**Kick-off: laser mapping robot vacuum that also mops**

Households with hard floors and rugs want one machine that sweeps, vacuums and mops by itself. We need a mid-priced floor robot that maps rooms by laser. Plan for 500,000 a year. Processes and suppliers are open.

**Where it goes**
- Under furniture with 110 mm of clearance.
- Between chair legs 400 mm apart. It must be able to turn round there without backing out; only soft parts may touch the legs.
- Over bevelled thresholds 15 mm high, and onto rugs.
- Near stairs, without falling.

**What it does**
- Drives at 0.25 m/s or more.
- Sealed suction of 2,000 Pa; at least 400 ml of dust.
- Payload of 0.3 kg of water.
- Scans the room at least four times a second. Laser safety class 1 (IEC 60825-1).
- Rated 14.4 V and 58 W, with 2 hours of cleaning on a charge.
- A 5 N push on the front must register as contact.

**Handling**
- No more than 4.5 kg with a full tank.
- Users empty dust, refill water and take off the mop without tools. Some will vacuum with the mop off and the tank full; the robot must still drive level.

**Dock**
- It charges on our existing dock: 20 V, 1.2 A, through two sprung contacts 78 mm apart that press up from below. The dock sends an infrared beacon.

**Environment**
- Indoors, daily use, with hair, grit and wet floors.

Please come back with a layout, the main loads, and an honest list of what is met and what still needs testing.

**Design reasoning**

**What the brief comes down to**

I allow 3.5 kg dry, so 3.8 kg or 37 N with water. The hard cases are a turn between chair legs, a sill under the belly, and a full tank with no mop to carry the tail.

**A round body that turns about its own axle**

A D-shaped body reaches corners better. But at 350 mm wide, with its front 175 mm ahead of the axle, its corners swing at 247 mm and need a 495 mm gap. A round body with both wheels on its centre line turns within its bumper's 356 mm circle. The wheels are 70 mm in diameter on a 232 mm track, with a caster in front.

**Sharing out the floor plan**

Two hours on four 2.6 Ah cells (37 Wh) allows 19 W, and the fan alone can take 35 W. Eight cells give 8 × 3.6 × 2.6 = 75 Wh. They lie in two layers behind the caster.

The dust bin sits behind the roller and lifts out under a hinged lid. It holds about 450 ml. Putting 300 ml of water in the same box would leave 150 ml for dust, so the tank gets the rear edge to itself. The fan is at the right rear and the pump at the left rear.

**Keeping the nose down**

The water lies about 143 mm behind the axle. Without the mop plate, only weight ahead of the axle balances it. A steel block of 40 × 16 × 36 mm weighs 0.18 kg and stands 124 mm ahead of the axle. I estimate that the centre of mass then lies 5 mm ahead of the axle with tank and bin full. The block moves it by about 6 mm, so without it the tail would sink. The block is sawn from flat bar, drilled and tapped.

**Wheels that follow the floor**

With the caster on a 15 mm sill and the tail on the floor, the chassis rises about 9 mm at the axle. Fixed wheels would hang in the air. Each wheel therefore sits on an arm, pivoted 54 mm ahead, that drops 24 mm. A 13 N spring pulls 34 mm above the pivot, which gives 13 × 34 / 54 = 8 N at the tyre, and about 5 N at full drop. On hard, flat floor a wheel carries about 16 N with a full tank, and an estimated 10 N with an empty tank and the mop on, so the arm rests on its top stop.

Carpet drag of a fifth of the weight needs 0.13 N m a wheel. I rate the drive at 0.22 N m and 82 rpm, which is 1.9 W. A worm at 45 % efficiency would ask 4.2 W of a 4 W motor. Four spur stages, 59.5:1, at about 80 % give 0.33 N m from the motor's rating. Tyres with a grip of 0.8 slip at 16 × 0.8 × 0.035 = 0.45 N m, below the 0.6 N m allowed for short peaks.

At slip the last pinion's tooth carries 33 N. Over a 5.3 mm face at module 0.8, with a form factor near 0.3, that is 26 MPa. Acetal and PA6 gears alternate. The wheel shaft runs in two ball bearings, one of them under the wheel's middle.

**Roller and side brush**

The roller rides on a carrier that pivots 50 mm ahead of it and floats about 7 mm, so it meets both hard floor and rug. It needs 0.05 N m at 1,350 rpm, or 7 W of its motor's 12 W. The side brush needs 0.8 W of 1.5 W. Its five silicone arms reach past the rim into corners.

**Air and water**

Dust enters the bin through a rubber throat. Air leaves through a pleated filter into a duct behind the bin, then enters a bought 2,000 Pa blower from above. The duct is only 13.5 mm deep beside the filter, because the tank is next to it. Its tightest passage, about 200 mm², costs some 375 Pa at 5 l/s (25 m/s).

Gravity feed would keep wetting the floor at the dock. A peristaltic pump meters the water and shuts it off when still. A check valve closes the loose tank.

**Seeing, touching and not falling**

The laser head turns at 300 rpm. In two hours that is 36,000 turns, or 13 million a year, which would wear sliding contacts. Coils pass power and light passes data through the middle, so the motor stands aside and drives by a belt. The turret's three posts take up 6.4 degrees each.

The bumper moves 4 mm against two leaf springs, 3 N together at full travel, and its flags enter light barriers. Four cliff sensors look down under the front. The foremost pair sits 27 mm ahead of the caster's contact point when the caster trails, which leaves 90 ms at 0.3 m/s.

**Half a million sets of mouldings**

At this volume nearly every plastic piece is injection moulded, with walls mostly 1.6 to 2.4 mm and usually 0.6 degrees of draft. The chassis and bumper are PC-ABS, most covers and housings ABS, the tank, bin and mop plate PC, and the battery case flame-retardant PC-ABS. Many openings are formed where the mould's halves meet, on faces that lean 3 degrees; that saves slides. Contacts and leaf springs are stamped; flat seals are die-cut foam.

Motors, blower, pump, cells, bearings, optical head and sensor modules are bought.

**Leads, assembly and service**

One main board lies over the battery and the caster, with nearly all its sockets along its edges. Leads have loops, so that roller and laser unit come out before they are unplugged. Two hoses stay at the left rear.

Modules are built on benches. The chassis takes caster, counterweight, side drive, fan, duct and pump, then roller and wheel modules from below. Main board, top housing, bumper, laser unit and lid follow. Battery, bottom cover, side brush and roller close it from below; tank and mop plate go on last. The user opens no screws for bin, filter, tank, mop or roller; the side brush has one.

**Check against the brief**

None of the changes called for below is in the model yet: it still has the lower tank, the 2,000 Pa blower, eight cells, the low parts under the nose and a throat lip that doesn't follow the whole float, and it lacks the turret's switch, the rear cliff sensors and the holes for them.

- Clearance 110 mm: met, 96.5 mm high.
- Legs 400 mm apart: met for the body, 356 mm in a turn. The brush arms sweep 219 mm from the centre and bend against the legs.
- Mass 4.5 kg: met, 3.8 kg with 0.3 kg of water.
- Speed 0.25 m/s: met, 0.30 m/s.
- Thresholds of 15 mm: missed on steep bevels. The bumper's strip hangs 14.3 mm above the floor, so it strikes the sill before the caster climbs, and that registers as contact; the strip must be raised above 15 mm. So must the covers of the foremost cliff sensors (11 mm) and the bottom cover's front edge (12 mm) behind it, and the caster's fork, which hangs 6.5 mm above the floor ahead of its roller, must be cut back. Gentler bevels and rugs: to be tested. The caster's roller has a radius of only 11 mm.
- Stairs: missed at the rear, to be tested at the front. Nothing looks down at the rear, so reversing relies on the map. Before release the robot needs cliff sensors just ahead of the tank, since only 0.3 mm is free under it; they look down through holes in the mop plate and cloth. Their places between duct, hoses and fan, and a way for their leads past the wheel housings, have to be worked out. Just after reversing, the caster's roller stands only 9 mm behind the front sensors, so the controller holds the robot to 0.1 m/s until the caster trails again; that leaves the same 90 ms.
- Suction 2,000 Pa: missed. That is the blower's own rating, and any leak takes the suction below it; leaks are to be tested. At the carrier's lowest point the throat stands about 1 mm off the bin, and at full lift it may slide partly off the inlet. Before release the throat's lip must follow the whole float, about 11 mm along the bin's slope and 5 mm toward it; lip and inlet have to be worked out together for that. The blower needs a higher rating, set by the test of the leaks, which costs power.
- Dust 400 ml: met, about 450 ml.
- Water 0.3 kg: missed. A footprint of 7,700 mm² by 37.8 mm, less 18 ml for the hand recess, gives about 270 ml. Before release the tank must be 6 mm taller, which adds about 42 ml (7,700 mm² × 6 mm, less 4 ml for the recess); what that takes from the exhaust above it and from the caster's load has to be worked out. The filler's neck hangs 1.2 mm below the roof and can trap about 8 ml of air, so a trial fill must show the 300 ml.
- Scan rate: met, five a second. Class 1: the head is rated so; the robot is to be tested.
- 14.4 V: met. 58 W for two hours: missed; at full power the pack lasts 1.3 hours. Two hours need an average of 37 W, with the fan throttled; to be tested. At 58 W throughout they would take 116 Wh, or 16 cells, as 14.4 V takes them in fours; will the buyer accept two hours at lower suction?
- Push of 5 N: met at the nose, about 3 N; to be tested at the sides. The springs can't absorb a collision at full speed: they take about 3 N × 4 mm / 2 = 6 mJ. The controller therefore slows the robot to 0.03 m/s before expected contact, when its 3.8 kg bring 1.7 mJ.
- Level with mop off: to be tested. The estimate leaves only 1.4 N on the caster; if the nose lifts, the steel block must grow.
- Tool-free handling: met.
- Dock: the 18 mm square pads, 78 mm apart, and the beacon receiver suit it. Contact is to be tested: with the mop off and tank and bin full, only about 1.4 N holds the nose down against the sprung contacts. How hard do the two press together? If it is more than that, a heavier block is needed.
- Hair, grit and wet floors: to be tested. The gear cases are closed but have no shaft seals; if grit or water gets in, seals must be added.
- Daily use: not shown. Two hours a day make 730 hours a year; the life of the brushed motors, gears and belt has to be worked out and tested against that.
- 500,000 a year at a mid-range price: moulding and stamping suit the volume; the price is not costed.

One more weak spot: the turret stands 16 mm above the rim and has no switch, so furniture at that height can wedge it unnoticed. That stays open until the cap, now screwed down, gets a sprung seat and a switch.

design.py (build123d, millimetres) builds the pieces and their assembly, and ends with product, the parts list, where each made piece names the folder of its shop programs. Its other words: bodies: what moves as one, the first standing still; joins: how the copies of a body hold; joints: a tree, each at 0 in the pose drawn; stops: copies that meet at the end of a range; couples: gears, screws, belts and cables; rolls: how it runs on the floor; springs: their two ends; cables: drawn only; order: each copy with the way it comes from, and how far; show: about six seconds of the product at work; along: threaded on before the wire is fixed; bends: pressed aside as the other moves; limbs: a latch, tab or flap that bends as part of its piece; yearly: how many are made in a year; spec: the ratings, loads, sizes and flows of such a product; drives: what moves each axis; tools: tool points with their payload. Part 1 of 5:

FILE: design.py
"""Laser mapping robot vacuum with a pumped mop tank. x is forward, y to the robot's left, z up; the origin is on the floor under the centre."""
from functools import cache
from math import acos, atan2, cos, degrees, dist, pi, radians, sin, sqrt, tan

from build123d import *


# Mouldings and screws
WALL, THIN, RIB, DRAFT, LEAD_IN, SPOT_FACE = 2.0, 1.6, 2.4, 0.6, 0.4, 0.35
BOSS, PILOT, CLEAR = 6.0, 2.5, 3.2  # for 2.9 tapping screws
SMALL_BOSS, SMALL_PILOT, SMALL_CLEAR = 4.6, 1.9, 2.5  # for 2.2 tapping screws
PAN_HEADS = {2: 4.0, 2.5: 5.0, 3: 5.6}  # of ISO 7045 screws, by thread
SHUT_OFF = 3.0  # the lean of faces on which the halves of a mould meet
CORNER_R, ROOT_R, SMALL_ROOT_R = 1.1, 0.8, 0.6  # fillets in the inside corners of walls and ribs

# Outside
FOOT_R, FOOT_Z, RIM_R, RIM_Z = 175.0, 18.0, 172.5, 80.5
DECK_R, DECK_Z, DECK_TOP = 154.0, 74.0, 76.0
LID_R, CROWN_Z, CROWN_DROP, PANEL_WALL, LID_WALL, SEAM = 160.5, 81.3, 2.9, 1.8, 2.3, 0.6
LIDAR_X, TURRET_HOLE_R, CAP_R, HEIGHT = 31.0, 44.0, 39.3, 96.5
SLOT_Z, SLOT_TOP, CAP_POSTS, CAP_POST_ANGLE = 81.3, 89.3, (0, 126, 234), 6.4
BUTTON_X, BUTTON_Z, BUTTON_W, BUTTON_L, BUTTON_TRAVEL = 124.0, 76.1, 18.0, 44.0, 0.3
HOUSING_END, HOUSING_END_X, BUMPER_END_X, BUMPER_TRAVEL = 96.8, -11.5, -7.0, 4.0
LIP_R, LIP_TOP, LIP_ANGLE = 178.0, 28.5, 74.5
WINDOW_L, WINDOW_H, WINDOW_Z, BEZEL_L, BEZEL_H = 52.0, 9.5, 52.5, 60.0, 14.5
WINDOW_ANGLES = (-65, 0)  # wall sensor
VENT_ANGLE, VENT_PITCH, VENT_SPAN, VENT_H, VENT_ROWS = -142.5, 11.0, 9.4, 2.6, (65.0, 69.4, 73.8)
GRILLE_START, GRILLE_END, GRILLE_Z, GRILLE_PITCH, GRILLE_ROWS = -125.0, -110.0, 49.0, 3.6, 15
TANK_X, TANK_TIP_X, TANK_KNEE_Y, TANK_HORN_Y, TANK_Z, TANK_TOP = -124.0, -102.8, 100.0, 128.0, 18.8, 61.0
RECESS_X, RECESS_Y, RECESS_Z, LATCH_W, LATCH_TOP = -162.0, 26.0, 31.0, 30.0, 67.0
MOP_R, MOP_Z, MOP_TOP, MOP_FRONT_X, MOP_TOE_X, MOP_NOTCH_X, MOP_NOTCH_Y = 173.8, 2.0, 18.2, -52.0, -70.0, -150.0, 24.0
KEY_X, KEY_L, KEY_Z, KEY_TOP, KEY_TRAVEL = -90.5, 21.5, 5.5, 16.2, 2.5
BRUSH, BRUSH_R, BRUSH_ARMS, BRUSH_ANGLE = (94.0, -111.0), 74.0, 5, -68.0

# Chassis
FLOOR_Z, FLOOR_TOP, CHASSIS_R, CHASSIS_REAR_R, WALL_TOP = 16.5, 18.5, 166.5, 170.8, 73.8
COVER_R, COVER_Z, COVER_TOP, COVER_REAR_X, STRIP_R, STRIP_Z = 158.5, 8.5, 10.5, -51.0, 164.0, 14.3
TOWER_TOP = 70.0
TOWERS = [(x, side * y) for x, y in ((135, 54), (-28, 152), (-81, 131)) for side in (1, -1)]
COVER_SCREWS = [(x, side * y) for x, y in ((42, 26), (108, 53), (-45.5, 124.5)) for side in (1, -1)] + [(100, 100)]
STRIP_SCREWS = [(r, side * a) for r, a in ((174.3, 12), (174.3, 33), (174.3, 54), (172.2, 84)) for side in (1, -1)]
GUIDE_PEG, GUIDE_FAN = (12.0, 159.5), 30.0
CLIFFS = [(r, side * a) for r, a in ((155.5, 17), (157, 58.5)) for side in (1, -1)]
CLIFF_L, CLIFF_W, CLIFF_Z, CLIFF_TOP, CLIFF_EAR = 16.0, 7.0, 11.0, 28.0, 7.5
PAD, PAD_SIZE, PAD_FOOT_X, PAD_LEAD = (130.0, 39.0), 18.0, 114.5, (119.0, 42.6)
BATTERY_X, BATTERY_Z, BAY_W, BAY_L, BAY_TOP = 78.5, 10.6, 43.0, 136.5, 54.7
CASTER_X, CASTER_R, CASTER_TRAIL, CASTER_WHEEL_R, CASTER_ROOF = 131.0, 23.0, 9.0, 11.0, 32.0
LEAF_X, LEAF_Z, LEAF_W, LEAF_T, LEAF_HEEL, LEAF_SCREW, LEAF_TILT = 160.0, 41.6, 6.0, 0.4, 2.4, (152.0, 10.0), 7.5
FLAG_Y, FLAG_X, FLAG_Z, BARRIER_X = 72.0, 140.0, 67.0, 138.0
LEAF_FOOT_Z, LEAF_ROOT, LEAF_KNEE, LEAF_R, LEAF_L, STEM_TOP = 38.3, 5.0, 16.0, 4.0, 34.5, 44.0
CELL_D, CELL_L, STRAP_T, PACK_WALL, PACK_ROOT_R, PACK_RIM = 18.4, 65.0, 0.2, 1.2, 0.4, 52.0
PACK_PLUG, PACK_PLUG_SIZE, PACK_PLUG_Z, PACK_PLUG_EAR = (64.5, -49.0), (6.0, 16.0), 61.0, 12.0
HINGE_X, HINGE_Y, HINGE_Z, HINGE_W, HINGE_T, HINGE_FOOT_Z, HINGE_SCREWS = 41.0, 86.0, 75.5, 14.0, 3.4, 72.5, (5.0, 21.0)
HINGE_CAP_SCREWS, HINGE_CAP_TOP = [(35.0, HINGE_Y + side * 10.4) for side in (1, -1)], 77.9
PANEL_CLIPS = [(140, 32, 1), (140, -32, 1), (40, 112, -1), (40, -112, -1)]
CLIP_Z = 70.0
RIBS = [((-41.5, 100.5), (-41.5, 160), 54), ((-19.5, 148.5), (54.5, 148.5), 69.5), ((-16, 148.5), (-16, 164.5), 69), ((51, 148.5), (51, 157), 45), ((77.8, 69), (77.8, 100), 58),
        ((23, 13), (56, 13), 48), ((23, 36), (56, 36), 48), ((110, 29.5), (162.5, 29.5), 35), ((101, 26), (106, 26), 55), ((101, 54), (135, 54), 58)]  # from, to and top, on each side
LONE_RIBS = [((23, -60), (56, -60), 48), ((23, -78.5), (77.8, -78.5), 54), ((77.8, 96.5), (122, 96.5), 58), ((77.8, 80), (145, 80), 58)]
WEIGHT, WEIGHT_L, WEIGHT_W, WEIGHT_H, WEIGHT_EDGE_R = (124.0, 68.0), 40.0, 16.0, 36.0, 1.0  # the counterweight, of 40 x 16 flat bar
WEIGHT_SCREWS, WEIGHT_THREAD, WEIGHT_THREAD_L, WEIGHT_DRILL, WEIGHT_DRILL_L = [(side * 10, side * 2) for side in (1, -1)], 3.0, 6.0, 2.5, 8.0
WEIGHT_RIBS, WEIGHT_RIB_TOP, WEIGHT_PLAY = [((101, WEIGHT[1]), (150.5, WEIGHT[1])), *(((x, 54), (x, 80)) for x in (114, 127))], 23.5, 0.3

# Wheels
WHEEL_R, WHEEL_W, WHEEL_Y, LUGS = 35.0, 22.0, 116.0, 18
PIVOT_X, PIVOT_Z, ARM_Y, ARM_DROP, SLEEVE_R = 54.0, 30.0, 128.0, 26.0, 14.5
HOOD_Z, HOOD_TOP, HOOD_IN_Y, HOOD_OUT_Y, HOOD_MOTOR_Y, HOOD_HALF, HOOD_WALL = 14.5, 56.5, 101.9, 145.8, 84.0, 17.8, 1.8
HOOD_SCREWS, CAP_EAR = [(-45.5, 112), (-45.5, 137), (46, 79)], (19.5, 92.0)
SPRING_Y, SPRING_Z, SPRING_X, SPRING_L = 138.3, 64.0, -28.0, 79.0
DROP_SENSOR_X, DROP_SCREW_Y, WHEEL_LEAD_Y = 61.8, 128.5, 91.2

# Gears as module, teeth, profile shift. All spur
PINION, FIRST_WHEEL, FIRST_PINION, SECOND_WHEEL = (0.5, 14, 0.3), (0.5, 28, -0.3), (0.5, 13, 0.3), (0.5, 39, -0.3)
SECOND_PINION, THIRD_WHEEL, THIRD_PINION, OUTPUT_WHEEL = (0.6, 12, 0.3), (0.6, 42, -0.3), (0.8, 12, 0.3), (0.8, 34, -0.3)
IDLER, ROLLER_WHEEL = (0.6, 32, -0.3), (0.6, 32, 0.3)
BACKLASH, FACE, WEB_Z, GEAR_L, GEAR_Z, PLATE, CASE_H, GEAR_PIN, HEX = 0.1, 3.6, 1.8, 9.4, 2.1, 1.8, 11.8, 2.0, 5.8
BRUSH_CASE_Z, BRUSH_MOUNTS = 34.1, [(83, -90), (117, -110.8), (129, -94.5)]
MOTOR_SCREW_R, CASE_WALL, PIN_PLAY, PIN_SLOT = 8.0, 1.7, 0.05, 2.35
GEAR_GATE_R, GATE_ROOM, GATE_ROOM_D = 3.6, 0.5, 10.0  # the gears' pin gates; the dimples that clear a gate's vestige

# Roller
ROLLER_X, ROLLER_Z, ROLLER_R, CORE_R, BLADE_Y, BLADE_HALF, BLADE_TWIST = -10.0, 19.0, 19.0, 10.0, -3.0, 81.0, 50.0
CARRIER_X, CARRIER_Z, CARRIER_DROP, CARRIER_LIFT, CARRIER_RIGHT, CARRIER_LEFT, TONGUE_Y = 40.0, 13.6, 2.2, 6.0, -94.0, 82.5, 55.0
GUARD_Z, GUARD_TOP, WIRE_Y, WIRE_D, WIRE_X, WIRE_TOP, SQUEEGEE_X = 3.3, 5.5, 28.0, 1.2, (-34.0, 15.0), 8.5, -37.5
LEDGE_REAR, LEDGE_FRONT = -41.0, 15.0
GUARD_CLIPS = [(LEDGE_REAR, 45, -1), (LEDGE_REAR, -45, -1), (LEDGE_FRONT, 73, 1), (LEDGE_FRONT, -78, 1)]
WELL_REAR, WELL_FRONT, WELL_Y, WELL_TOP = -45.0, 22.0, 99.5, 48.1
THROAT, THROAT_Y, THROAT_L, THROAT_W = (-29.3, 32.2), 25.0, 76.0, 16.0

# Air and water
BIN_REAR, BIN_FRONT, BIN_RIGHT, BIN_LEFT, BIN_Z, BIN_RIM, BIN_STEP_X, BIN_SLOPE = -103.4, -24.0, -49.0, 98.5, 18.6, 72.5, -48.0, 77.0
BIN_GUIDES, BIN_GATE = (-40.0, 90.0), ((BIN_REAR + BIN_STEP_X) / 2, THROAT_Y)
DOOR_Z, DOOR_PIN, DOOR_HINGES, DOOR_SWING, DOOR_LATCH_Y, DOOR_LATCH_Z = 73.8, (-20.8, 73.1), (-25.0, 75.0), 100.0, 86.0, 59.4
FILTER_Y, FILTER_Z, FILTER_L, FILTER_H, FILTER_X = 14.0, 43.0, 110.0, 34.0, -104.0
DUCT_REAR, DUCT_FRONT, DUCT_LEFT, DUCT_HOOD_Z, DUCT_RIM, DUCT_SCREWS = -120.5, -107.0, 76.0, 57.0, 72.0, [(-113.7, -45), (-113.7, 58)]
FAN, FAN_R, FAN_Z, FAN_DECK, FAN_TOP, FAN_EARS = (-82.0, -88.0), 32.0, 21.3, 34.0, 54.2, (-50, 48)
PUMP, PUMP_Z, PUMP_SCREWS = (-64.0, 117.0), 36.0, [(-56, 134), (-70, 134)]
SPIGOT_X, SPIGOT_Y, SPIGOT_Z, DRIP, FILL = -114.5, 90.0, 26.0, (-115.0, 81.5), (-143.0, 55.0)
LATCH_ROOT_X, LATCH_Z, LATCH_T, TANK_WALL, GROMMET_L, SPIGOT_L = -132.0, 62.8, 2.4, 2.2, 12.0, 5.0
MOP_STUDS, STUD_Z = [(x, side * y) for x, y in ((-80, 92), (-135, 62)) for side in (1, -1)], 9.8
MOP_FLOAT, MOP_LEAF_SCREW, MOP_LEAF_Z, MOP_LEAF_L, MOP_LEAF_TILT, MOP_LEAF_TOE = 0.8, (-142.0, 40.0), 11.0, 32.0, 4.5, 25.0
KEY_SCREW_Y, KEY_END_Y, KEY_AXIS_Z, KEY_SPRING_L = 133.0, 119.0, 9.5, 10.0
SPEAKER, SPEAKER_ANGLE, SPEAKER_Z = 160.0, -112.0, 30.0
FOAM_R, FOAM_T, FOAM_Z, FOAM_TOP, FOAM_ANGLE = 168.9, 2.0, 62.4, 75.2, 35.0

# Laser unit and boards
LIDAR_Z, LIDAR_TOP, BELT_Z, BELT_D, BELT_SPAN, BELT_ANGLE = 69.0, 71.0, 74.0, 1.5, 50.0, 68.0
ROTOR_R, ROTOR_Z, ROTOR_TOP, ROTOR_PULLEY_R, MOTOR_PULLEY_R, EYE_Z, EYE_ANGLE = 34.0, 76.0, 93.0, 28.0, 4.0, 85.8, 70.0
LIDAR_SCREWS = [(x, y) for x in (3, 62) for y in (28, -28)]
ROTOR_DECK, HEAD_SCREWS, ROTOR_SCREWS, INDEX_R, LIDAR_BOARD_Z, LIDAR_BOARD_SCREW_Y = 81.8, (130, 230), (75, 180, 285), 23.3, 66.0, 22.0
CAP_SCREWS = [(x, side * y) for x, y in ((78, 27), (10, 47)) for side in (1, -1)]
BOARD_Z, BOARD_T, BOARD_REAR_X, BOARD_FRONT_X, BOARD_Y, BOARD_R = 62.0, 1.6, 76.0, 149.0, 100.0, 162.0
MODULE, MODULE_SIZE, MODULE_H, SINK_H = (112.0, 76.0), 30.0, 2.6, 7.0
BOARD_SCREWS = [(x, side * y) for x, y in ((92, 62), (110, 26)) for side in (1, -1)]
KEY_BOARD_Z, KEY_BOARD_SCREW_Y, SWITCH_Y = 68.4, 26.0, 11.0
SOCKETS = {  # on the main board: JST series, pins, place of the mouth, and the way that it faces
    "left wheel": ("PH", 6, (BOARD_REAR_X, 88), 180), "right wheel": ("PH", 6, (BOARD_REAR_X, -88), 180), "speaker": ("SH", 2, (BOARD_REAR_X, -74.5), 180),
    "fan": ("XH", 4, (BOARD_REAR_X, -62), 180), "battery": ("XH", 6, (BOARD_REAR_X, -42), 180), "bin sensor": ("GH", 3, (BOARD_REAR_X, -16), 180),
    "laser": ("GH", 6, (BOARD_REAR_X, 0), 180), "roller": ("PH", 2, (BOARD_REAR_X, 15), 180),
    "left cliff": ("GH", 4, (93, BOARD_Y), 90), "pump": ("GH", 2, (104, BOARD_Y), 90), "right cliff": ("GH", 4, (93, -BOARD_Y), -90), "wall sensor": ("GH", 4, (104, -BOARD_Y), -90),
    "side brush": ("GH", 2, (114, -BOARD_Y), -90), "left front cliff": ("GH", 4, (BOARD_FRONT_X, 41), 0), "right front cliff": ("GH", 4, (BOARD_FRONT_X, -41), 0),
    "left pad": ("GH", 2, (BOARD_FRONT_X, 25), 0), "right pad": ("GH", 2, (BOARD_FRONT_X, -25), 0), "dock receiver": ("GH", 4, (BOARD_FRONT_X, 0), 0), "keys": ("GH", 5, (97, 0), 0)}
MOUTH_Z, LIDAR_SOCKET_X, POD_SOCKET, ENCODER_SOCKET_Y, COIL_LEAD = {"SH": 1.5, "GH": 2.1, "PH": 2.9, "XH": 3.1}, 26.5, (-10.0, 13.0), 10.6, (0.0, 3.2)
COIL_PITCH = 2.4
WALL_SENSOR_ANGLE, WALL_SENSOR_R, DOCK_SCREW = -59.0, 148.0, (148.0, 0.0)
BIN_SENSOR, BIN_SENSOR_Z, BIN_MAGNET_Z = (-8.0, -15.0), 54.6, 61.0


# Sketches
def polar(r, angle, centre=(0, 0)):
    return (centre[0] + r * cos(radians(angle)), centre[1] + r * sin(radians(angle)))


def bearing_of(a, b):
    return degrees(atan2(b[1] - a[1], b[0] - a[0]))


def skin_r(z):
    """Radius of the side wall, which leans in."""
    return FOOT_R - (z - FOOT_Z) * (FOOT_R - RIM_R) / (RIM_Z - FOOT_Z)


def outline(*points):
    """A closed sketch. A point (x, y, radius) is a rounded corner; a point in a list, [x, y], is the middle of an arc."""
    path = []
    for before, p, after in zip(points[-1:] + points, points, points[1:] + points[:1]):
        if len(p) == 3 and p[2]:
            corner = Vector(p[:2])
            u, v = ((Vector(q[:2]) - corner).normalized() for q in (before, after))
            half = radians(u.get_angle(v)) / 2
            path += [(corner + u * (p[2] / tan(half)), False), (corner + (u + v).normalized() * (p[2] / sin(half) - p[2]), True), (corner + v * (p[2] / tan(half)), False)]
        else:
            path.append((Vector(*p[:2]), isinstance(p, list)))
    edges, count = [], len(path)
    for k, (p, middle) in enumerate(path):
        (q, arc), (r, _) = path[(k + 1) % count], path[(k + 2) % count]
        if not middle and (q - p).length > 1e-6:
            edges.append(Edge.make_three_point_arc(p, q, r) if arc else Edge.make_line(p, q))
    face = Face(Wire(edges))
    return Sketch([face if face.normal_at().Z > 0 else -face])


def rect(x0, x1, y0, y1, r=0):
    return outline((x0, y0, r), (x1, y0, r), (x1, y1, r), (x0, y1, r))


def centred(w, h, r=0, at=(0, 0)):
    return rect(at[0] - w / 2, at[0] + w / 2, at[1] - h / 2, at[1] + h / 2, r)


def slot(w, h, at=(0, 0)):
    return centred(w, h, min(w, h) / 2, at)


def discs(d, *spots):
    return Sketch([Face(Wire.make_circle(d / 2, Plane((*p, 0)))) for p in spots or [(0, 0)]])


def several(sketches):
    return Sketch([face for sketch in sketches for face in sketch.faces()])


def both_sides(sketch):
    """The sketch and its mirror image on the right."""
    return several([sketch, *(-face if face.normal_at().Z < 0 else face for face in sketch.mirror(Plane.XZ).faces())])


def left_and_right(spots):
    return [(x, side * y) for x, y in spots for side in (1, -1)]


def sector(r0, r1, a0, a1):
    return outline(polar(r0, a0), polar(r1, a0), list(polar(r1, (a0 + a1) / 2)), polar(r1, a1), polar(r0, a1), list(polar(r0, (a0 + a1) / 2)))


def bar(a, b, width):
    way = bearing_of(a, b)
    return outline(*(polar(width / 2, way + turn, p) for p, turn in ((a, 90), (a, -90), (b, -90), (b, 90))))


def hexagon(flats):
    return outline(*(polar(flats / sqrt(3), 60 * k) for k in range(6)))


def wrap(*circles):
    """The outline of a band stretched round circles (x, y, radius); those that it doesn't touch are passed over."""
    reach = lambda c, a: c[0] * cos(radians(a)) + c[1] * sin(radians(a)) + c[2]
    order = [max(circles, key=lambda c: reach(c, a + 0.01)) for a in range(360)]
    ring = [c for c, before in zip(order, order[-1:] + order) if c != before]
    normals = [bearing_of(a, b) - degrees(acos((a[2] - b[2]) / dist(a[:2], b[:2]))) for a, b in zip(ring, ring[1:] + ring[:1])]
    points = []
    for c, start, end in zip(ring, normals[-1:] + normals, normals):
        points += [polar(c[2], start, c), list(polar(c[2], start + (end - start) % 360 / 2, c)), polar(c[2], end, c)]
    return outline(*points)


def teeth(module, count, shift):
    """A 20 degree involute gear with a tooth on +x."""
    pitch, angle = module * count / 2, radians(20)
    base, root, tip = pitch * cos(angle), pitch - module * (1.25 - shift), pitch + module * (1 + shift)
    involute = lambda r: tan(acos(base / r)) - acos(base / r)
    half = lambda r: degrees((module * (pi / 2 + 2 * shift * tan(angle)) - BACKLASH / 2) / (2 * pitch) + involute(pitch) - involute(r))
    foot, points = max(base, root), []
    for k in range(count):
        flank = lambda side: ([polar(root, 360 * k / count + side * half(foot))] if root < foot - 0.05 else []) + [
            kind(polar(r, 360 * k / count + side * half(r))) for kind, r in ((tuple, foot), (list, (foot + tip) / 2), (tuple, tip))]
        points += flank(-1) + flank(1)[::-1]
    return outline(*points)


def drafted(rim, narrow):
    """An outline of lines and arcs, and the same outline moved inward."""
    edges = rim.order_edges()
    marks = [edge @ t for edge in edges for t in (0, 0.25, 0.5, 0.75)]
    turn = 1 if sum(a.cross(b).Z for a, b in zip(marks, marks[1:] + marks[:1])) > 0 else -1
    inward = lambda edge, t: Vector(0, 0, turn).cross(edge % t)
    normals = [(inward(a, 1), inward(b, 0)) for a, b in zip(edges[-1:] + edges[:-1], edges)]
    wires = []
    for d in (0, narrow):
        corners = [edge @ 0 + (u + v) * (d / (1 + u.dot(v))) for edge, (u, v) in zip(edges, normals)]
        wires.append(Wire([Edge.make_line(a, b) if edge.geom_type == GeomType.LINE else Edge.make_three_point_arc(a, edge @ 0.5 + inward(edge, 0.5) * d, b)
                           for edge, a, b in zip(edges, corners, corners[1:] + corners[:1])]))
    return wires


# Features
def prism(sketch, z0, z1, draft=DRAFT):
    """The sketch extruded from height z0 to z1, narrowing by the draft on its way."""
    solids = []
    for face in sketch.faces():
        rim, narrow = face.outer_wire(), abs(z1 - z0) * tan(radians(draft))
        if not draft:
            solids.append(Solid.extrude(Pos(0, 0, z0) * face, (0, 0, z1 - z0)))
        elif len(rim.edges()) == 1:
            circle = rim.edge()
            solids.append(Solid.make_cone(circle.radius, circle.radius - narrow, abs(z1 - z0), Plane(circle.arc_center + (0, 0, z0), (1, 0, 0), (0, 0, z1 - z0))))
        else:
            solids.append(Solid.make_loft([Pos(0, 0, z) * wire for z, wire in zip((z0, z1), drafted(rim, narrow))], ruled=True))
    return Part(solids)


def pad(sketch, z0, z1, draft=DRAFT):
    add(prism(sketch, z0, z1, draft))


def pocket(sketch, z0, z1, draft=DRAFT):
    add(prism(sketch, z0, z1, draft), mode=Mode.SUBTRACT)


def across(sketch, y0, y1):
    """A side view (x, z) extruded from y0 to y1."""
    return Part([Solid.extrude(Plane.XZ.offset(-y0) * face, (0, y1 - y0, 0)) for face in sketch.faces()])


def lengthwise(sketch, x0, x1):
    """A front view (y, z) extruded from x0 to x1."""
    return Part([Solid.extrude(Plane.YZ.offset(x0) * face, (x1 - x0, 0, 0)) for face in sketch.faces()])


def turned(*profile, arc=(0, 360), at=(0, 0)):
    """A profile of (radius, z) points revolved about an upright axis."""
    return Part([Solid.revolve(Pos(*at) * Rot(0, 0, arc[0]) * (Plane.XZ * outline(*profile).face()), arc[1] - arc[0], Axis((*at, 0), (0, 0, 1)))])


def copies(shape, places):
    return Part([solid for place in places for solid in (place * shape).solids()])


def countersinks(spots, z, way):
    """Seats for countersunk 2.2 screws that enter at height z and point up (1) or down (-1)."""
    add([turned((0, z - 2.5 * way), (2.2, z - 2.5 * way), (2.2, z + way * 0.1), (1.25, z + way * 1.05), (1.25, z + way * 4), (0, z + way * 4), at=p) for p in spots], mode=Mode.SUBTRACT)


def lead_in(d, z, way, *spots):
    """Chamfers the mouth of a bore that starts at height z and runs up (1) or down (-1)."""
    add([turned((0, z), (d / 2 + LEAD_IN, z), (d / 2 - LEAD_IN, z + 2 * way * LEAD_IN), (0, z + 2 * way * LEAD_IN), at=p) for p in spots or [(0, 0)]], mode=Mode.SUBTRACT)


def seat(d, z0, z1):
    """A bearing's seat on a moulded shaft: a straight land, then a drafted lead."""
    land = z0 + (1.8 if z1 > z0 else -1.8)
    pad(discs(d), z0, land, 0)
    pad(discs(d), land, z1, 1)


def point(d, z, way):
    """Chamfers the end of a spigot that ends at height z and points up (1) or down (-1)."""
    add(turned((d / 2 - LEAD_IN, z), (d / 2 + 0.2, z), (d / 2 + 0.2, z - way * (LEAD_IN + 0.2))), mode=Mode.SUBTRACT)


def inside_corners():
    """The sharp hollow edges of the piece that is being built."""
    beside, found = {}, ShapeList()
    for face in faces():
        for edge in face.edges():
            if edge in beside and edge.length > 1e-3:
                a, b = (side.normal_at(edge @ 0.5) for side in (face, beside[edge]))
                if a.get_angle(b) > 30 and a.cross(b).dot(edge % 0.5) < 0:
                    found.append(edge)
            beside[edge] = face
    return found


def roots(*heights):
    """The inside corners that lie level at these heights."""
    return ShapeList(edge for edge in inside_corners() if any(abs((edge @ 0.25).Z - z) + abs((edge @ 0.75).Z - z) < 0.01 for z in heights))


def corners_in(room):
    return ShapeList(edge for edge in inside_corners() if room.solid().is_inside(edge @ 0.5))


def leaning_sides(y, width, z0, z1):
    """All that lies between two flanks that close in from height z0 to z1, as steeply as a mould's halves may meet."""
    narrow = abs(z1 - z0) * tan(radians(SHUT_OFF))
    return lengthwise(outline((y - width / 2, z0), (y + width / 2, z0), (y + width / 2 - narrow, z1), (y - width / 2 + narrow, z1)), -200, 200)


def mirrored(piece, plane=Plane.XZ):
    with BuildPart() as other:
        add(piece)
        mirror(about=plane, mode=Mode.REPLACE)
    return other.part


# Shells
def rim_profile(inner_r, foot_z):
    """Side wall, raised rim and the trough inside it: the same on the housing and the bumper."""
    return [(skin_r(foot_z), foot_z), (skin_r(RIM_Z - 0.8), RIM_Z - 0.8), [RIM_R - 0.25, RIM_Z - 0.2], (RIM_R - 0.8, RIM_Z), (RIM_R - 1.6, RIM_Z),
            [RIM_R - 4, DECK_TOP + 1.3], (RIM_R - 7.5, DECK_TOP), (inner_r, DECK_TOP), (inner_r, DECK_Z), (RIM_R - 7.2, DECK_Z),
            (RIM_R - 4, DECK_Z + 1.2), (skin_r(DECK_TOP) - WALL - 1, DECK_TOP, SMALL_ROOT_R), (skin_r(DECK_TOP - 0.5) - WALL, DECK_TOP - 0.5, SMALL_ROOT_R), (skin_r(foot_z) - WALL, foot_z)]


def inside_skin(depth):
    """All that lies deeper than this under the side wall's face."""
    return turned((0, -30), (skin_r(-30) - depth, -30), (skin_r(110) - depth, 110), (0, 110), arc=(180, 540))


def under_rim(start, end):
    """All that lies inside the middle of the side wall and under the middle of the rim, between two angles."""
    top = DECK_TOP + 1
    return turned((0, FOOT_Z), (skin_r(FOOT_Z) - 1, FOOT_Z), (skin_r(top) - 1, top), (RIM_R - 3, top), (RIM_R - 9.5, DECK_Z + 1), (0, DECK_Z + 1), arc=(start, end))


def tank_opening(gap, reach=220):
    return across(outline((-reach, 0), (TANK_TIP_X + gap + 0.25, 0), (TANK_TIP_X + gap - 0.55, TANK_TOP + gap, 4 + gap), (-reach, TANK_TOP + gap)), -220, 220)


def latch_notch():
    return lengthwise(outline((-LATCH_W / 2 - 0.7, 50), (LATCH_W / 2 + 0.7, 50), (LATCH_W / 2 + 0.4, LATCH_TOP + 0.5, 1), (-LATCH_W / 2 - 0.4, LATCH_TOP + 0.5, 1)), -180, -168)


def vents():
    """Three groups of three exhaust slots, all cut the way that their slide draws."""
    ends = [[RIM_R * sin(radians(k * VENT_PITCH + side * VENT_SPAN / 2)) for side in (-1, 1)] for k in (-1, 0, 1)]
    slots = several(slot(b - a, VENT_H, ((a + b) / 2, z)) for a, b in ends for z in VENT_ROWS)
    return Rot(0, 0, VENT_ANGLE) * lengthwise(slots, 150, 180) - inside_skin(3.2)


def grille_end(z):
    """The grooves of the speaker grille end on a half ellipse."""
    rise = (z - GRILLE_Z) / (GRILLE_PITCH * GRILLE_ROWS / 2)
    return GRILLE_END - 9 * (1 - sqrt(1 - rise ** 2))


def grille_rows():
    return [GRILLE_Z + GRILLE_PITCH * (k - GRILLE_ROWS // 2) for k in range(GRILLE_ROWS)]


def grille_slots():
    """Six of the grooves are open at their front end, cut by the vents' slide."""
    across_at = lambda angle: FOOT_R * sin(radians(angle - VENT_ANGLE))
    slots = several(rect(across_at(grille_end(z) - 6.8), across_at(grille_end(z) - 0.7), z - 0.6, z + 0.6) for z in grille_rows()[3:9])
    return Rot(0, 0, VENT_ANGLE) * lengthwise(slots, 130, 180) - inside_skin(3.2)


CURL_R, CURL_SECTIONS = 10.0, [(FLOOR_TOP, 66, 0.2), (RIM_Z - 0.4, 58, 2.2)]  # height, sweep, and the depth of the return at its end


def curl_point(z, r, sweep):
    return polar(r, HOUSING_END - sweep, polar(skin_r(z) - CURL_R - 0.05, HOUSING_END + 0.1))


def curl_tip(z, sweep, depth):
    return polar(depth, -85, curl_point(z, CURL_R, sweep))


def housing_end():
    """The left wall's front edge, which curls in toward the bumper."""
    def section(z, sweep, depth):  # the return deepens upward, so that the parting along its edge leans
        arc = lambda r: (curl_point(z, r, sweep), list(curl_point(z, r, sweep / 2)), curl_point(z, r, -2))
        return Pos(0, 0, z) * outline(curl_tip(z, sweep, depth), *arc(CURL_R), *arc(CURL_R - WALL + 0.1)[::-1]).face().outer_wire()
    return Solid.make_loft([section(*sizes) for sizes in CURL_SECTIONS], ruled=True)


def lidar_pod():
    return polar(BELT_SPAN, BELT_ANGLE, (LIDAR_X, 0))


def clip_sketch(x0, x1, width):
    return several(rect(*sorted((x + way * x0, x + way * x1)), y - width / 2, y + width / 2) for x, y, way in PANEL_CLIPS)


@cache
def make_top_housing():
    hinge_pins = [Pos(0, side * HINGE_Y) for side in (1, -1)]
    sensor_screw = polar(WALL_SENSOR_R, WALL_SENSOR_ANGLE)
    board_screws = [(BUTTON_X, side * KEY_BOARD_SCREW_Y) for side in (1, -1)]
    cap_bosses = CAP_SCREWS + left_and_right(HINGE_CAP_SCREWS)
    with BuildPart() as housing:
        add(turned(*rim_profile(DECK_R - 4, FLOOR_TOP), arc=(HOUSING_END, 360 - HOUSING_END)))
        add([housing_end(), housing_end().mirror(Plane.XZ)])
        add(across(outline((HOUSING_END_X - 13, RIM_Z + 0.3), [HOUSING_END_X - 6, RIM_Z - 1.2], (HOUSING_END_X + 0.5, DECK_TOP + 0.3), (HOUSING_END_X + 0.5, RIM_Z + 0.3)), -200, 200), mode=Mode.SUBTRACT)
        pad(discs(2 * DECK_R) + both_sides(rect(-24, HOUSING_END_X - 0.8, 140, 165.2)), DECK_Z, DECK_TOP, 0)
        add([tank_opening(0.5), latch_notch()], mode=Mode.SUBTRACT)
        add(vents(), mode=Mode.SUBTRACT)
        add([turned((skin_r(z) - 0.45, z - 0.7), (180, z - 1.4), (180, z + 1.4), (skin_r(z) - 0.45, z + 0.7), arc=(GRILLE_START, grille_end(z))) for z in grille_rows()], mode=Mode.SUBTRACT)
        add(grille_slots(), mode=Mode.SUBTRACT)
        # Under the lid and the panel: screw wells, bosses, clip collars, hinge seats
        pad(discs(10.4, *TOWERS), DECK_Z, TOWER_TOP)
        pad(discs(SMALL_BOSS, *cap_bosses, *board_screws, sensor_screw), DECK_Z, CLIP_Z)
        pad(clip_sketch(-3.9, 1.7, 12.4), DECK_Z, CLIP_Z)
        pad(both_sides(centred(8.4, 24, 1, (HINGE_X, HINGE_Y))), DECK_Z, DECK_Z - 1.4, 0)
        pocket(discs(6.6, *TOWERS), DECK_TOP, TOWER_TOP + WALL)
        pocket(discs(CLEAR, *TOWERS), TOWER_TOP, DECK_TOP, 0)
        pocket(discs(SMALL_PILOT, *cap_bosses), DECK_TOP, CLIP_Z)
        pocket(discs(SMALL_PILOT, *board_screws, sensor_screw), CLIP_Z, DECK_TOP - 0.6)
        pocket(clip_sketch(-2.5, 0.25, 9), DECK_TOP, CLIP_Z)
        add(copies(across(slot(2.1, 8, (HINGE_X, HINGE_Z + 2.95)), -10.2, 10.2), hinge_pins), mode=Mode.SUBTRACT)
        # Openings for the laser unit, the bin, the hinges, the bumper's flags and the button
        pocket(rect(LIDAR_X - 38, LIDAR_X + 40, -38, 38, 9) + wrap((LIDAR_X, 0, 33), (*lidar_pod(), 17.5)), DECK_Z, DECK_TOP, 0)
        pocket(rect(BIN_REAR - 4, DOOR_PIN[0] + 3.4, BIN_RIGHT - 1, BIN_LEFT + 1, 3), DECK_Z, DECK_TOP, 0)
        pocket(both_sides(rect(HINGE_SCREWS[0] - 4.2, HINGE_X + 4.5, HINGE_Y - HINGE_W / 2 - 0.3, HINGE_Y + HINGE_W / 2 + 0.3)), DECK_TOP, DECK_Z - 2)
        pocket(slot(14, 38, (BUTTON_X, 0)) + both_sides(rect(FLAG_X - BUMPER_TRAVEL - 1, DECK_R, FLAG_Y - 3.5, FLAG_Y + 3.5)), DECK_Z, DECK_TOP, 0)
        pocket(button_outline(2), DECK_TOP, DECK_TOP - 0.7, 0)
    return housing.part


def crown_z(r):
    return CROWN_Z - CROWN_DROP * (r / LID_R) ** 2


def under_crown(depth, r=LID_R + 1):
    """All that lies deeper than this under the crowned top."""
    return turned((0, 40), (r, 40), (r, crown_z(r) - depth), [r / 2, crown_z(r / 2) - depth], (0, CROWN_Z - depth))


def top_plate(wall):
    """Lid and front panel as one crowned disc, with the turret's hole and its chamfer."""
    edge = crown_z(LID_R)
    with BuildPart() as plate:
        add(turned((0, CROWN_Z), [LID_R / 2, crown_z(LID_R / 2)], (LID_R - 1.4, crown_z(LID_R - 1.4)), [LID_R - 0.4, edge - 0.4], (LID_R, edge - 1.3),
                   (LID_R, edge - wall), [LID_R / 2, crown_z(LID_R / 2) - wall], (0, CROWN_Z - wall), arc=(0, 360)))
        add(turned((0, 70), (TURRET_HOLE_R, 70), (TURRET_HOLE_R, CROWN_Z - 1.1), (TURRET_HOLE_R + 12, CROWN_Z + 0.9), (0, CROWN_Z + 0.9), at=(LIDAR_X, 0)), mode=Mode.SUBTRACT)
    return plate.part


@cache
def make_lid():
    screws = [(x, side * HINGE_Y) for x in HINGE_SCREWS for side in (1, -1)]
    with BuildPart() as lid:
        add(top_plate(LID_WALL))
        pocket(rect(LIDAR_X - SEAM / 2, 200, -200, 200), 70, 90, 0)
        pad(discs(BOSS, *screws), CROWN_Z - 1.6, HINGE_FOOT_Z)  # hinge bosses and rests
        pad(both_sides(rect(-142, -140.5, 40, 55)), crown_z(150) - 1, DECK_TOP, 0)
        pocket(discs(PILOT, *screws), HINGE_FOOT_Z, HINGE_FOOT_Z + 6.7)
    return lid.part


def button_outline(gap):
    return centred(BUTTON_W + 2 * gap, BUTTON_L + 2 * gap, 8 + gap, (BUTTON_X, 0))


@cache
def make_front_panel():
    with BuildPart() as panel:
        add(top_plate(PANEL_WALL))
        add(across(outline((-200, 70), (LIDAR_X + SEAM / 2, 70), (LIDAR_X + SEAM / 2, CROWN_Z - 1.8), (LIDAR_X + SEAM / 2 + 1, CROWN_Z + 1), (-200, CROWN_Z + 1)), -200, 200), mode=Mode.SUBTRACT)
        pocket(button_outline(0.3), 70, 90, 0)
        # Rests, and clips whose barbs slope both ways so that the panel prises off
        add(prism(clip_sketch(-1.5, 0, 8), CROWN_Z, CLIP_Z - 2.6) & under_crown(1))
        add([across(outline((x - way * 0.6, CLIP_Z + 0.7), (x + way * 0.8, CLIP_Z - 0.7), (x + way * 0.8, CLIP_Z - 1), (x - way * 0.2, CLIP_Z - 2.6), (x - way * 0.6, CLIP_Z - 2.6)), y - 3, y + 3) for x, y, way in PANEL_CLIPS])
        add(prism(both_sides(several([centred(10, 1.2, 0, (136, 42)), centred(10, 1.2, 0, (42, 122)), centred(10, 1.2, 0, (92, 100))])) + clip_sketch(-0.5, 0.9, 6.4), DECK_TOP, CROWN_Z, 0) & under_crown(1))
    return panel.part


@cache
def make_button():
    """One oval cap that lies on two switches, with 0.25 free over its flange and 0.8 under it."""
    with BuildPart() as button:
        add(prism(button_outline(0), BUTTON_Z, CROWN_Z) & under_crown(0.1))
        add(prism(button_outline(1.5), BUTTON_Z, CROWN_Z, 0) & under_crown(PANEL_WALL + 0.25))  # flange and stems
        pocket(button_outline(-1.4), BUTTON_Z, BUTTON_Z + 1.5, 0)
        pad(discs(2, (BUTTON_X, SWITCH_Y), (BUTTON_X, -SWITCH_Y)), BUTTON_Z + 1.5, KEY_BOARD_Z + BOARD_T + 5, 0)
    return button.part


@cache
def make_lid_hinge():
    """A goose neck that swings round the panel's edge; built flat, with the pin's axis along z."""
    foot, toe, inner = HINGE_FOOT_Z - HINGE_Z, HINGE_SCREWS[0] - 3 - HINGE_X, 11.4
    sole, outer, stop = foot - HINGE_T, inner + HINGE_T, HINGE_Z - DECK_TOP
    neck = outline((stop, 0), (stop, 1 - inner), [stop - 0.3, 0.35 - inner], (stop - 1, 0.1 - inner), list(polar(inner, 230)), (-sqrt(inner ** 2 - foot ** 2), foot), (toe, foot), (toe, sole),
                   (-sqrt(outer ** 2 - sole ** 2), sole), list(polar(outer, 240)), (stop + HINGE_T, 0.3 - outer), (2.2, 0)) + discs(5)
    with BuildPart() as hinge:
        pad(neck, 0, HINGE_W / 2)
        pad(neck, 0, -HINGE_W / 2)
        pocket(discs(1.98), -HINGE_W, HINGE_W, 0)
        add(across(discs(CLEAR, *((x - HINGE_X, 0) for x in HINGE_SCREWS)), sole - 1, foot + 1), mode=Mode.SUBTRACT)
    return hinge.part


@cache
def make_hinge_cap():
    """Holds the hinge's pin in the deck; the neck of the open lid lies against its underside."""
    with BuildPart() as cap:
        pad(rect(LIDAR_X + 0.5, HINGE_X + 4, -14, 14, 1.5) - rect(HINGE_X - 2.8, HINGE_X + 5, -HINGE_W / 2 - 0.3, HINGE_W / 2 + 0.3), DECK_TOP, HINGE_CAP_TOP, 0)
        add(across(slot(2.1, 4, (HINGE_X, HINGE_Z - 0.95)), -10.2, 10.2), mode=Mode.SUBTRACT)
        countersinks([(x, y - HINGE_Y) for x, y in HINGE_CAP_SCREWS], HINGE_CAP_TOP, -1)
    return cap.part


def beam_cone(r0, top, arc=(0, 360)):
    """Inside the cone that leans out from the turret's roof to its sill, up to height top; the mould's halves meet on it."""
    r = lambda z: CAP_R + (SLOT_TOP - z) * tan(radians(SHUT_OFF))
    return turned((r0, SLOT_Z - 2), (r(SLOT_Z - 2), SLOT_Z - 2), (r(top), top), (r0, top), arc=arc, at=(LIDAR_X, 0))


@cache
def make_turret_cap():  # screwed down, without the switch by which such a cap feels low furniture
    flange_top = DECK_TOP + 1.8
    with BuildPart() as cap:
        add(turned((0, HEIGHT), (CAP_R - 1, HEIGHT, 2.2), (CAP_R, SLOT_TOP), (CAP_R + 1.5, SLOT_Z + 0.5), (TURRET_HOLE_R - 0.6, SLOT_Z - 0.9), (TURRET_HOLE_R - 0.5, DECK_TOP),
                   (TURRET_HOLE_R - 2.4, DECK_TOP), (TURRET_HOLE_R - 2.5, SLOT_Z - 2.2, ROOT_R), (CAP_R, SLOT_Z - 1.4), (CAP_R, SLOT_Z), (CAP_R - 2.6, SLOT_TOP), (CAP_R - 2.9, HEIGHT - 1.8, 0.8), (0, HEIGHT - 1.8), at=(LIDAR_X, 0)))
        for a, b in zip(CAP_POSTS, CAP_POSTS[1:] + (360,)):
            span = (a + CAP_POST_ANGLE / 2, b - CAP_POST_ANGLE / 2)
            window = turned((CAP_R - 4, SLOT_Z), (CAP_R + 4, SLOT_Z), (CAP_R + 4, SLOT_TOP), (CAP_R - 4, SLOT_TOP), arc=span, at=(LIDAR_X, 0)).solid()
            add(window.fillet(1.6, [e for e in window.edges().filter_by(GeomType.LINE) if abs(e.tangent_at().Z) < 0.1]), mode=Mode.SUBTRACT)
            add(beam_cone(CAP_R - 4, SLOT_Z + 2, span), mode=Mode.SUBTRACT)
        pad(wrap((LIDAR_X, 0, 45.5), (*lidar_pod(), 20), *((*p, 5) for p in CAP_SCREWS)) - discs(2 * TURRET_HOLE_R - 3, (LIDAR_X, 0)), DECK_TOP, flange_top, 0)  # flange
        fillet(roots(flange_top), SMALL_ROOT_R)
        countersinks(CAP_SCREWS, flange_top, -1)
    return cap.part


def lip_ramp(lean):
    """What is cut from the left end of the bumper's lip."""
    a, b, c = (Vector(*polar(r, angle), z) for r, angle, z in ((FOOT_R, LIP_ANGLE, FOOT_Z), (LIP_R, LIP_ANGLE - 3.5, FOOT_Z), (skin_r(LIP_TOP) if lean else FOOT_R, LIP_ANGLE - lean, LIP_TOP)))
    return Solid.extrude(Plane(b, z_dir=(b - a).cross(c - a)) * Face.make_rect(70, 70), -(b - a).cross(c - a).normalized() * 20)


def bumper_lip(*profile, lean=4.5):
    return turned(*profile, arc=(-LIP_ANGLE - 1, LIP_ANGLE + 1)) - lip_ramp(lean) - lip_ramp(lean).mirror(Plane.XZ)


def window_cut(length, height, angle, depth):
    """The front window's ends flare, as its slide leaves square to the side window's."""
    flare = 0 if angle else 2 * tan(radians(91 + WINDOW_ANGLES[0]))
    inner = sqrt((skin_r(WINDOW_Z) - min(depth, WALL)) ** 2 - length ** 2 / 4)
    ends = [(Plane.YZ.offset(x) * slot(length + flare * (x - inner), height, (0, WINDOW_Z))).face().outer_wire() for x in (160, 180)]
    return Rot(0, 0, angle) * Solid.make_loft(ends, ruled=True) - inside_skin(depth)


@cache
def make_bumper():
    lip_screws = sorted(a for r, a in STRIP_SCREWS if abs(a) < LIP_ANGLE)
    with BuildPart() as bumper:
        add(turned(*rim_profile(DECK_R + BUMPER_TRAVEL + 0.5, FOOT_Z), arc=(-95, 95)))
        add(across(outline((-30, 0), (BUMPER_END_X - 0.2, 0), (BUMPER_END_X + 0.7, RIM_Z - 2.5), [BUMPER_END_X + 1.5, RIM_Z - 0.6], (BUMPER_END_X + 3.6, RIM_Z + 0.2), (-30, RIM_Z + 0.2)), -200, 200), mode=Mode.SUBTRACT)
        add(bumper_lip((FOOT_R - 1, FOOT_Z), (LIP_R, FOOT_Z), (LIP_R - 0.1, FOOT_Z + 6, 3), (skin_r(LIP_TOP) - 0.3, LIP_TOP + 0.4), (FOOT_R - 1.2, LIP_TOP)))
        # Inside: the lip is cored between the screws, each of which has a pad; two flags work the light barriers
        add([turned((FOOT_R - 3, FOOT_Z), (LIP_R - WALL, FOOT_Z), (LIP_R - WALL - 0.1, FOOT_Z + 5, CORNER_R), (FOOT_R - 3, LIP_TOP - 1.5), arc=(a + 1.2, b - 1.2))
             for a, b in zip([-LIP_ANGLE + 5] + lip_screws, lip_screws + [LIP_ANGLE - 5])], mode=Mode.SUBTRACT)
        add([Rot(0, 0, a) * (prism(rect(r - 2.9, FOOT_R + 2, -3, 3), RIM_Z, FOOT_Z) & under_rim(-10, 10)) for r, a in STRIP_SCREWS])
        fillet([edge for edge in inside_corners() if edge.length > 50 and abs((edge % 0.5).Z) > 0.9], SMALL_ROOT_R)
        add(prism(both_sides(rect(FLAG_X, 165, FLAG_Y - 0.8, FLAG_Y + 0.8)), DECK_TOP + 2, FLAG_Z) & under_rim(-90, 90))
        pocket(discs(SMALL_PILOT, *(polar(r, a) for r, a in STRIP_SCREWS)), FOOT_Z, FOOT_Z + 5.6)
        add([window_cut(BEZEL_L, BEZEL_H, a, 0.6) for a in WINDOW_ANGLES], mode=Mode.SUBTRACT)
        add([window_cut(WINDOW_L, WINDOW_H, a, 3) for a in WINDOW_ANGLES], mode=Mode.SUBTRACT)
    return bumper.part


@cache
def make_sensor_window():
    with BuildPart() as window:
        add((lengthwise(slot(WINDOW_L - 0.2, WINDOW_H - 0.2, (0, WINDOW_Z)), 160, 180) & inside_skin(1)) - inside_skin(3.2))
        add((lengthwise(slot(WINDOW_L + 3, WINDOW_H + 4, (0, WINDOW_Z)), 160, 180) & inside_skin(WALL + 0.03)) - inside_skin(3.2))  # flange
    return window.part

@cache
def make_vent_foam():
    """Open-cell silencer behind the exhaust slots."""
    with BuildPart() as foam:
        pad(sector(FOAM_R, FOAM_R + FOAM_T, 0, FOAM_ANGLE), FOAM_Z, FOAM_TOP, 0)
    return foam.part


@cache
def make_bumper_strip():
    """Closes the bumper from below. Its two fan-shaped slots centre it on pegs of the chassis, and turn a push from the side into a move to the rear."""
    top = FLOOR_Z - 0.2
    ledge = CHASSIS_R + BUMPER_TRAVEL
    with BuildPart() as strip:
        add(turned((STRIP_R, STRIP_Z), (ledge + 0.9, STRIP_Z), (ledge + 1.6, top), (FOOT_R - 0.3, top), (FOOT_R - 0.3, FOOT_Z), (ledge + 0.2, FOOT_Z), (ledge + 0.1, top), (STRIP_R, top), arc=(-91, 91)))
        add(bumper_lip((FOOT_R - 1, top), (LIP_R - 1, top), (LIP_R - 0.3, FOOT_Z - 0.9), (LIP_R - 0.3, FOOT_Z), (FOOT_R - 1, FOOT_Z), lean=0))
        pad(both_sides(rect(GUIDE_PEG[0] - 6, GUIDE_PEG[0] + 10, GUIDE_PEG[1] - 6.5, STRIP_R + 2, 2)), STRIP_Z, top, 0)  # tabs and screws
        pad(several(sector(ledge - 1.6, ledge + 2, a - 1.2, a + 1.2) for r, a in STRIP_SCREWS if abs(a) > LIP_ANGLE), top, FOOT_Z, 0)
        pocket(both_sides(wrap((*GUIDE_PEG, 2.03), *((*polar(BUMPER_TRAVEL, k * GUIDE_FAN, GUIDE_PEG), 2.03) for k in (-1, 0, 1)))), STRIP_Z, top, 0)
        countersinks([polar(r, a) for r, a in STRIP_SCREWS], top, 1)
    return strip.part


# Water tank and mop
def tank_front(inset):
    """Plan of the tank's faces toward the body."""
    half = [(TANK_X - inset, TANK_KNEE_Y + 0.35 * inset), (TANK_TIP_X - inset, TANK_HORN_Y + 0.35 * inset), (TANK_TIP_X - inset, 190), (-200, 190)]
    return outline(*half, *((x, -y) for x, y in half[::-1]))


def tank_body(inset):
    recess = prism(rect(-190, RECESS_X + inset, -RECESS_Y - inset, RECESS_Y + inset, 7 + inset), TANK_TOP + 1, RECESS_Z - inset, 2)
    return (prism(tank_front(inset), TANK_Z, TANK_TOP - inset) & inside_skin(inset)) - recess


@cache
def make_tank():
    rim = TANK_Z + TANK_WALL
    with BuildPart() as tank:
        add(tank_body(0) & tank_opening(0))
        add(tank_body(TANK_WALL), mode=Mode.SUBTRACT)
        pocket(rect(-200, 0, -200, 200), 0, rim, 0)
        # Filler, latch boss and outlet
        dish = lambda wall: wrap((*FILL, 11 + wall), (FILL[0], FILL[1] - 14, 6 + wall))  # with room for a finger tip beside the plug
        pad(dish(WALL), TANK_TOP - 1, TANK_TOP - 3.4, 0)
        pocket(dish(0), TANK_TOP, TANK_TOP - 1.6, 0)
        pocket(discs(14, FILL), TANK_TOP, TANK_TOP - 4, 0)
        pad(discs(SMALL_BOSS, (LATCH_ROOT_X, 0)), TANK_TOP - 1, TANK_TOP - 5)
        fillet(corners_in(tank_body(TANK_WALL - 0.3)), SMALL_ROOT_R)
        pad(rect(LATCH_ROOT_X - 4, LATCH_ROOT_X + 4, -3, 3) + both_sides(rect(LATCH_ROOT_X - 4, LATCH_ROOT_X - 2.4, 0, 7)), TANK_TOP - 0.5, LATCH_Z, 0)
        pad(both_sides(rect(LATCH_ROOT_X - 2, LATCH_ROOT_X + 4, 7.15, 8.65)), TANK_TOP - 0.5, LATCH_Z + 1, 0)  # cheeks keep the latch from turning
        pocket(discs(SMALL_PILOT, (LATCH_ROOT_X, 0)), LATCH_Z, LATCH_Z - 5.2)
        add(lengthwise(discs(7, (SPIGOT_Y, SPIGOT_Z)), TANK_X - 3, TANK_X + 1), mode=Mode.SUBTRACT)
    return tank.part


@cache
def make_tank_floor():
    """Welded into the tank; a low tongue locates it."""
    rim = TANK_Z + TANK_WALL
    plan = lambda inset: tank_front(inset) & discs(2 * (skin_r(rim) - inset))
    with BuildPart() as floor:
        pad(plan(0), TANK_Z, rim, 0)
        pad(plan(TANK_WALL + 0.2) - plan(TANK_WALL + 1.4), rim, rim + 0.8, 0)
        fillet(edges().filter_by(Axis.Z).filter_by_position(Axis.Z, rim, rim + 0.8), SMALL_ROOT_R)
    return floor.part


@cache
def make_tank_latch():
    """A leaf whose barb stands behind the housing's wall until the paddle is pressed down."""
    top, wall = LATCH_Z + LATCH_T, skin_r(LATCH_TOP) - WALL
    with BuildPart() as latch:
        pad(rect(-wall, LATCH_ROOT_X + 4, -7, 7), LATCH_Z, top, 0)  # leaf and barb
        add(across(outline((-wall + 0.35, top), (-wall + 0.4, LATCH_TOP + 2.2), (-wall + 1.2, LATCH_TOP + 2.2), (-wall + 4.2, LATCH_TOP - 0.5), (-wall + 4.25, top)), -4, 4) & prism(rect(-180, -160, -4, 4), top, 75))
        paddle = sector(wall - 0.1, skin_r(LATCH_Z) + 0.3, 170, 190) & centred(400, LATCH_W)
        pad(paddle, LATCH_Z, LATCH_TOP)
        pad(paddle, LATCH_Z, LATCH_Z - 5)
        pocket(discs(SMALL_CLEAR, (LATCH_ROOT_X, 0)), LATCH_Z, top, 0)
        pocket(discs(4.6, (LATCH_ROOT_X, 0)), top, top - SPOT_FACE, 0)
    return latch.part


@cache
def make_fill_plug():
    with BuildPart() as plug:
        add(turned((0.65, 0), (10.5, 0), (10.5, -1.5), (7.3, -1.5), (7.3, -3.4), (7.8, -4), (6.4, -6), (5.2, -6), (5.2, -1.5), (0.65, -1.5)))  # the small hole vents the tank
    return plug.part


@cache
def make_tank_grommet():
    """Seals in the tank's wall and round the spigot; its inner end holds the check valve."""
    with BuildPart() as grommet:
        add(turned((2.4, 1), (4.4, 1), (4.4, 0), (3.65, 0), (3.65, -TANK_WALL - 0.1), (4.1, -TANK_WALL - 0.2), (3.3, -4.4), (3.1, -GROMMET_L), (1.8, -GROMMET_L), (1.8, 0)))
    return grommet.part


def mop_outline(inset):
    return (discs(2 * (MOP_R - inset)) & rect(-200, MOP_FRONT_X + 20, -200, 200)) - rect(-200, MOP_NOTCH_X + inset, -MOP_NOTCH_Y - inset, MOP_NOTCH_Y + inset, 12 + inset)


def mop_front():
    """What is cut from the front of the mop plate, whose sides end on a slant."""
    return across(outline((MOP_TOE_X, -5), (0, -5), (0, 25), (MOP_FRONT_X + 1, 25), (MOP_FRONT_X, MOP_TOP), (MOP_FRONT_X - 5, MOP_Z + 4.5, 3), (MOP_TOE_X + 1, MOP_Z + 2.5), (MOP_TOE_X, MOP_Z)), -200, 200)


def stud_pockets():
    return prism(several(rect(x - 5, x + 7.7, y - 5, y + 5) for x, y in MOP_STUDS), MOP_Z - 1, STUD_Z + MOP_FLOAT, SHUT_OFF)


def mop_tapes():
    return both_sides(rect(-112, -88, 8, 72, 2))


def mop_leaf_bends():
    """Centres (x, z) of the mop spring's knee and toe."""
    knee = (MOP_LEAF_SCREW[0] + 4, MOP_LEAF_Z - LEAF_T - LEAF_R)
    return knee, polar(MOP_LEAF_L, -MOP_LEAF_TILT, polar(2 * LEAF_R + LEAF_T, 90 - MOP_LEAF_TILT, knee))


@cache
def make_mop_spring():
    """Two of these and the plate's own weight lay the cloth on the floor with 3 N."""
    knee, toe = mop_leaf_bends()
    arc = lambda centre, r, a, b: [polar(r, a, centre), list(polar(r, (a + b) / 2, centre)), polar(r, b, centre)]
    face = lambda depth: [(MOP_LEAF_SCREW[0] - 4, MOP_LEAF_Z - depth), *arc(knee, LEAF_R + LEAF_T - depth, 90, 90 - MOP_LEAF_TILT), *arc(toe, LEAF_R + depth, 270 - MOP_LEAF_TILT, 270 + MOP_LEAF_TOE),
                          polar(5, MOP_LEAF_TOE, polar(LEAF_R + depth, 270 + MOP_LEAF_TOE, toe))]
    with BuildPart() as spring:
        add(across(outline(*face(0), *face(LEAF_T)[::-1]), -LEAF_W / 2, LEAF_W / 2))
        pocket(discs(SMALL_CLEAR, (MOP_LEAF_SCREW[0], 0)), MOP_LEAF_Z, MOP_LEAF_Z - 1, 0)
    return spring.part


@cache
def make_mop_plate():
    floor, waist, toe = MOP_Z + 2.4, MOP_Z + 2.5, mop_leaf_bends()[1]
    with BuildPart() as plate:
        pad(mop_outline(0), waist, MOP_TOP)
        pad(mop_outline(0), waist, MOP_Z, 25)
        pocket(mop_outline(2.1), MOP_TOP, floor)
        fillet(corners_in(prism(mop_outline(1), floor - 1, MOP_TOP)), ROOT_R)
        add(mop_front(), mode=Mode.SUBTRACT)
        pocket(centred(400, 2 * MOP_NOTCH_Y + 8) & discs(2 * CHASSIS_REAR_R + 1), MOP_TOP, FLOOR_Z - 0.5, 0)
        pocket(rect(KEY_X - KEY_L / 2 - 0.5, KEY_X + KEY_L / 2 + 0.5, -200, 200), MOP_TOP + 0.1, KEY_Z - 0.3)
        # Inside: ribs for the mop springs, front rib, hoods for the studs, key guides, spring cradles, drip funnel, beds for the hook tape
        pad(both_sides(centred(14, 1.6, 0, (toe[0], MOP_LEAF_SCREW[1]))), floor, toe[1] - LEAF_R - LEAF_T)
        pad(rect(MOP_TOE_X - 1.8, MOP_TOE_X - 0.4, -156.8, 156.8), floor, floor + 3, 0)
        pad(several(centred(13, 13, 0, p) for p in MOP_STUDS), floor, STUD_Z + MOP_FLOAT + WALL)
        add(stud_pockets(), mode=Mode.SUBTRACT)
        pocket(several(rect(x - 2.45, x + 9, y - 2.5, y + 2.5, 2.4) for x, y in MOP_STUDS), STUD_Z, STUD_Z + MOP_FLOAT + WALL, 0)
        pad(both_sides(several(rect(KEY_X + side * 7.4 - 0.7, KEY_X + side * 7.4 + 0.7, KEY_END_Y - 4, KEY_SCREW_Y + 3) for side in (1, -1))), floor, KEY_AXIS_Z + 1)
        pad(both_sides(several(centred(14, 1.4, 0, (KEY_X, y)) for y in (KEY_END_Y + 5, KEY_SCREW_Y))), floor, KEY_AXIS_Z - 1.1)
        pad(both_sides(discs(SMALL_BOSS, (KEY_X, KEY_SCREW_Y))), floor, KEY_AXIS_Z + 1.2)
        pocket(both_sides(discs(SMALL_PILOT, (KEY_X, KEY_SCREW_Y))), KEY_AXIS_Z + 1.2, floor - 0.8)
        cradle = KEY_END_Y - KEY_SPRING_L
        pad(both_sides(rect(KEY_X - 4.2, KEY_X + 4.2, cradle - 1.6, cradle + 4)), floor, KEY_AXIS_Z + 3)
        pocket(both_sides(rect(KEY_X - 2.65, KEY_X + 2.65, cradle - 0.03, cradle + 5)), KEY_AXIS_Z + 3, floor)
        pad(both_sides(rect(KEY_X - 0.7, KEY_X + 0.7, cradle - 1, cradle + 4)), floor, KEY_AXIS_Z - 2.6, 0)
        pad(discs(11, DRIP), floor, floor + 3, 0)
        pocket(discs(8, DRIP), floor + 3, MOP_Z)
        pocket(mop_tapes(), MOP_Z, MOP_Z + 0.8, 0)
        fillet(roots(floor), SMALL_ROOT_R)
    return plate.part
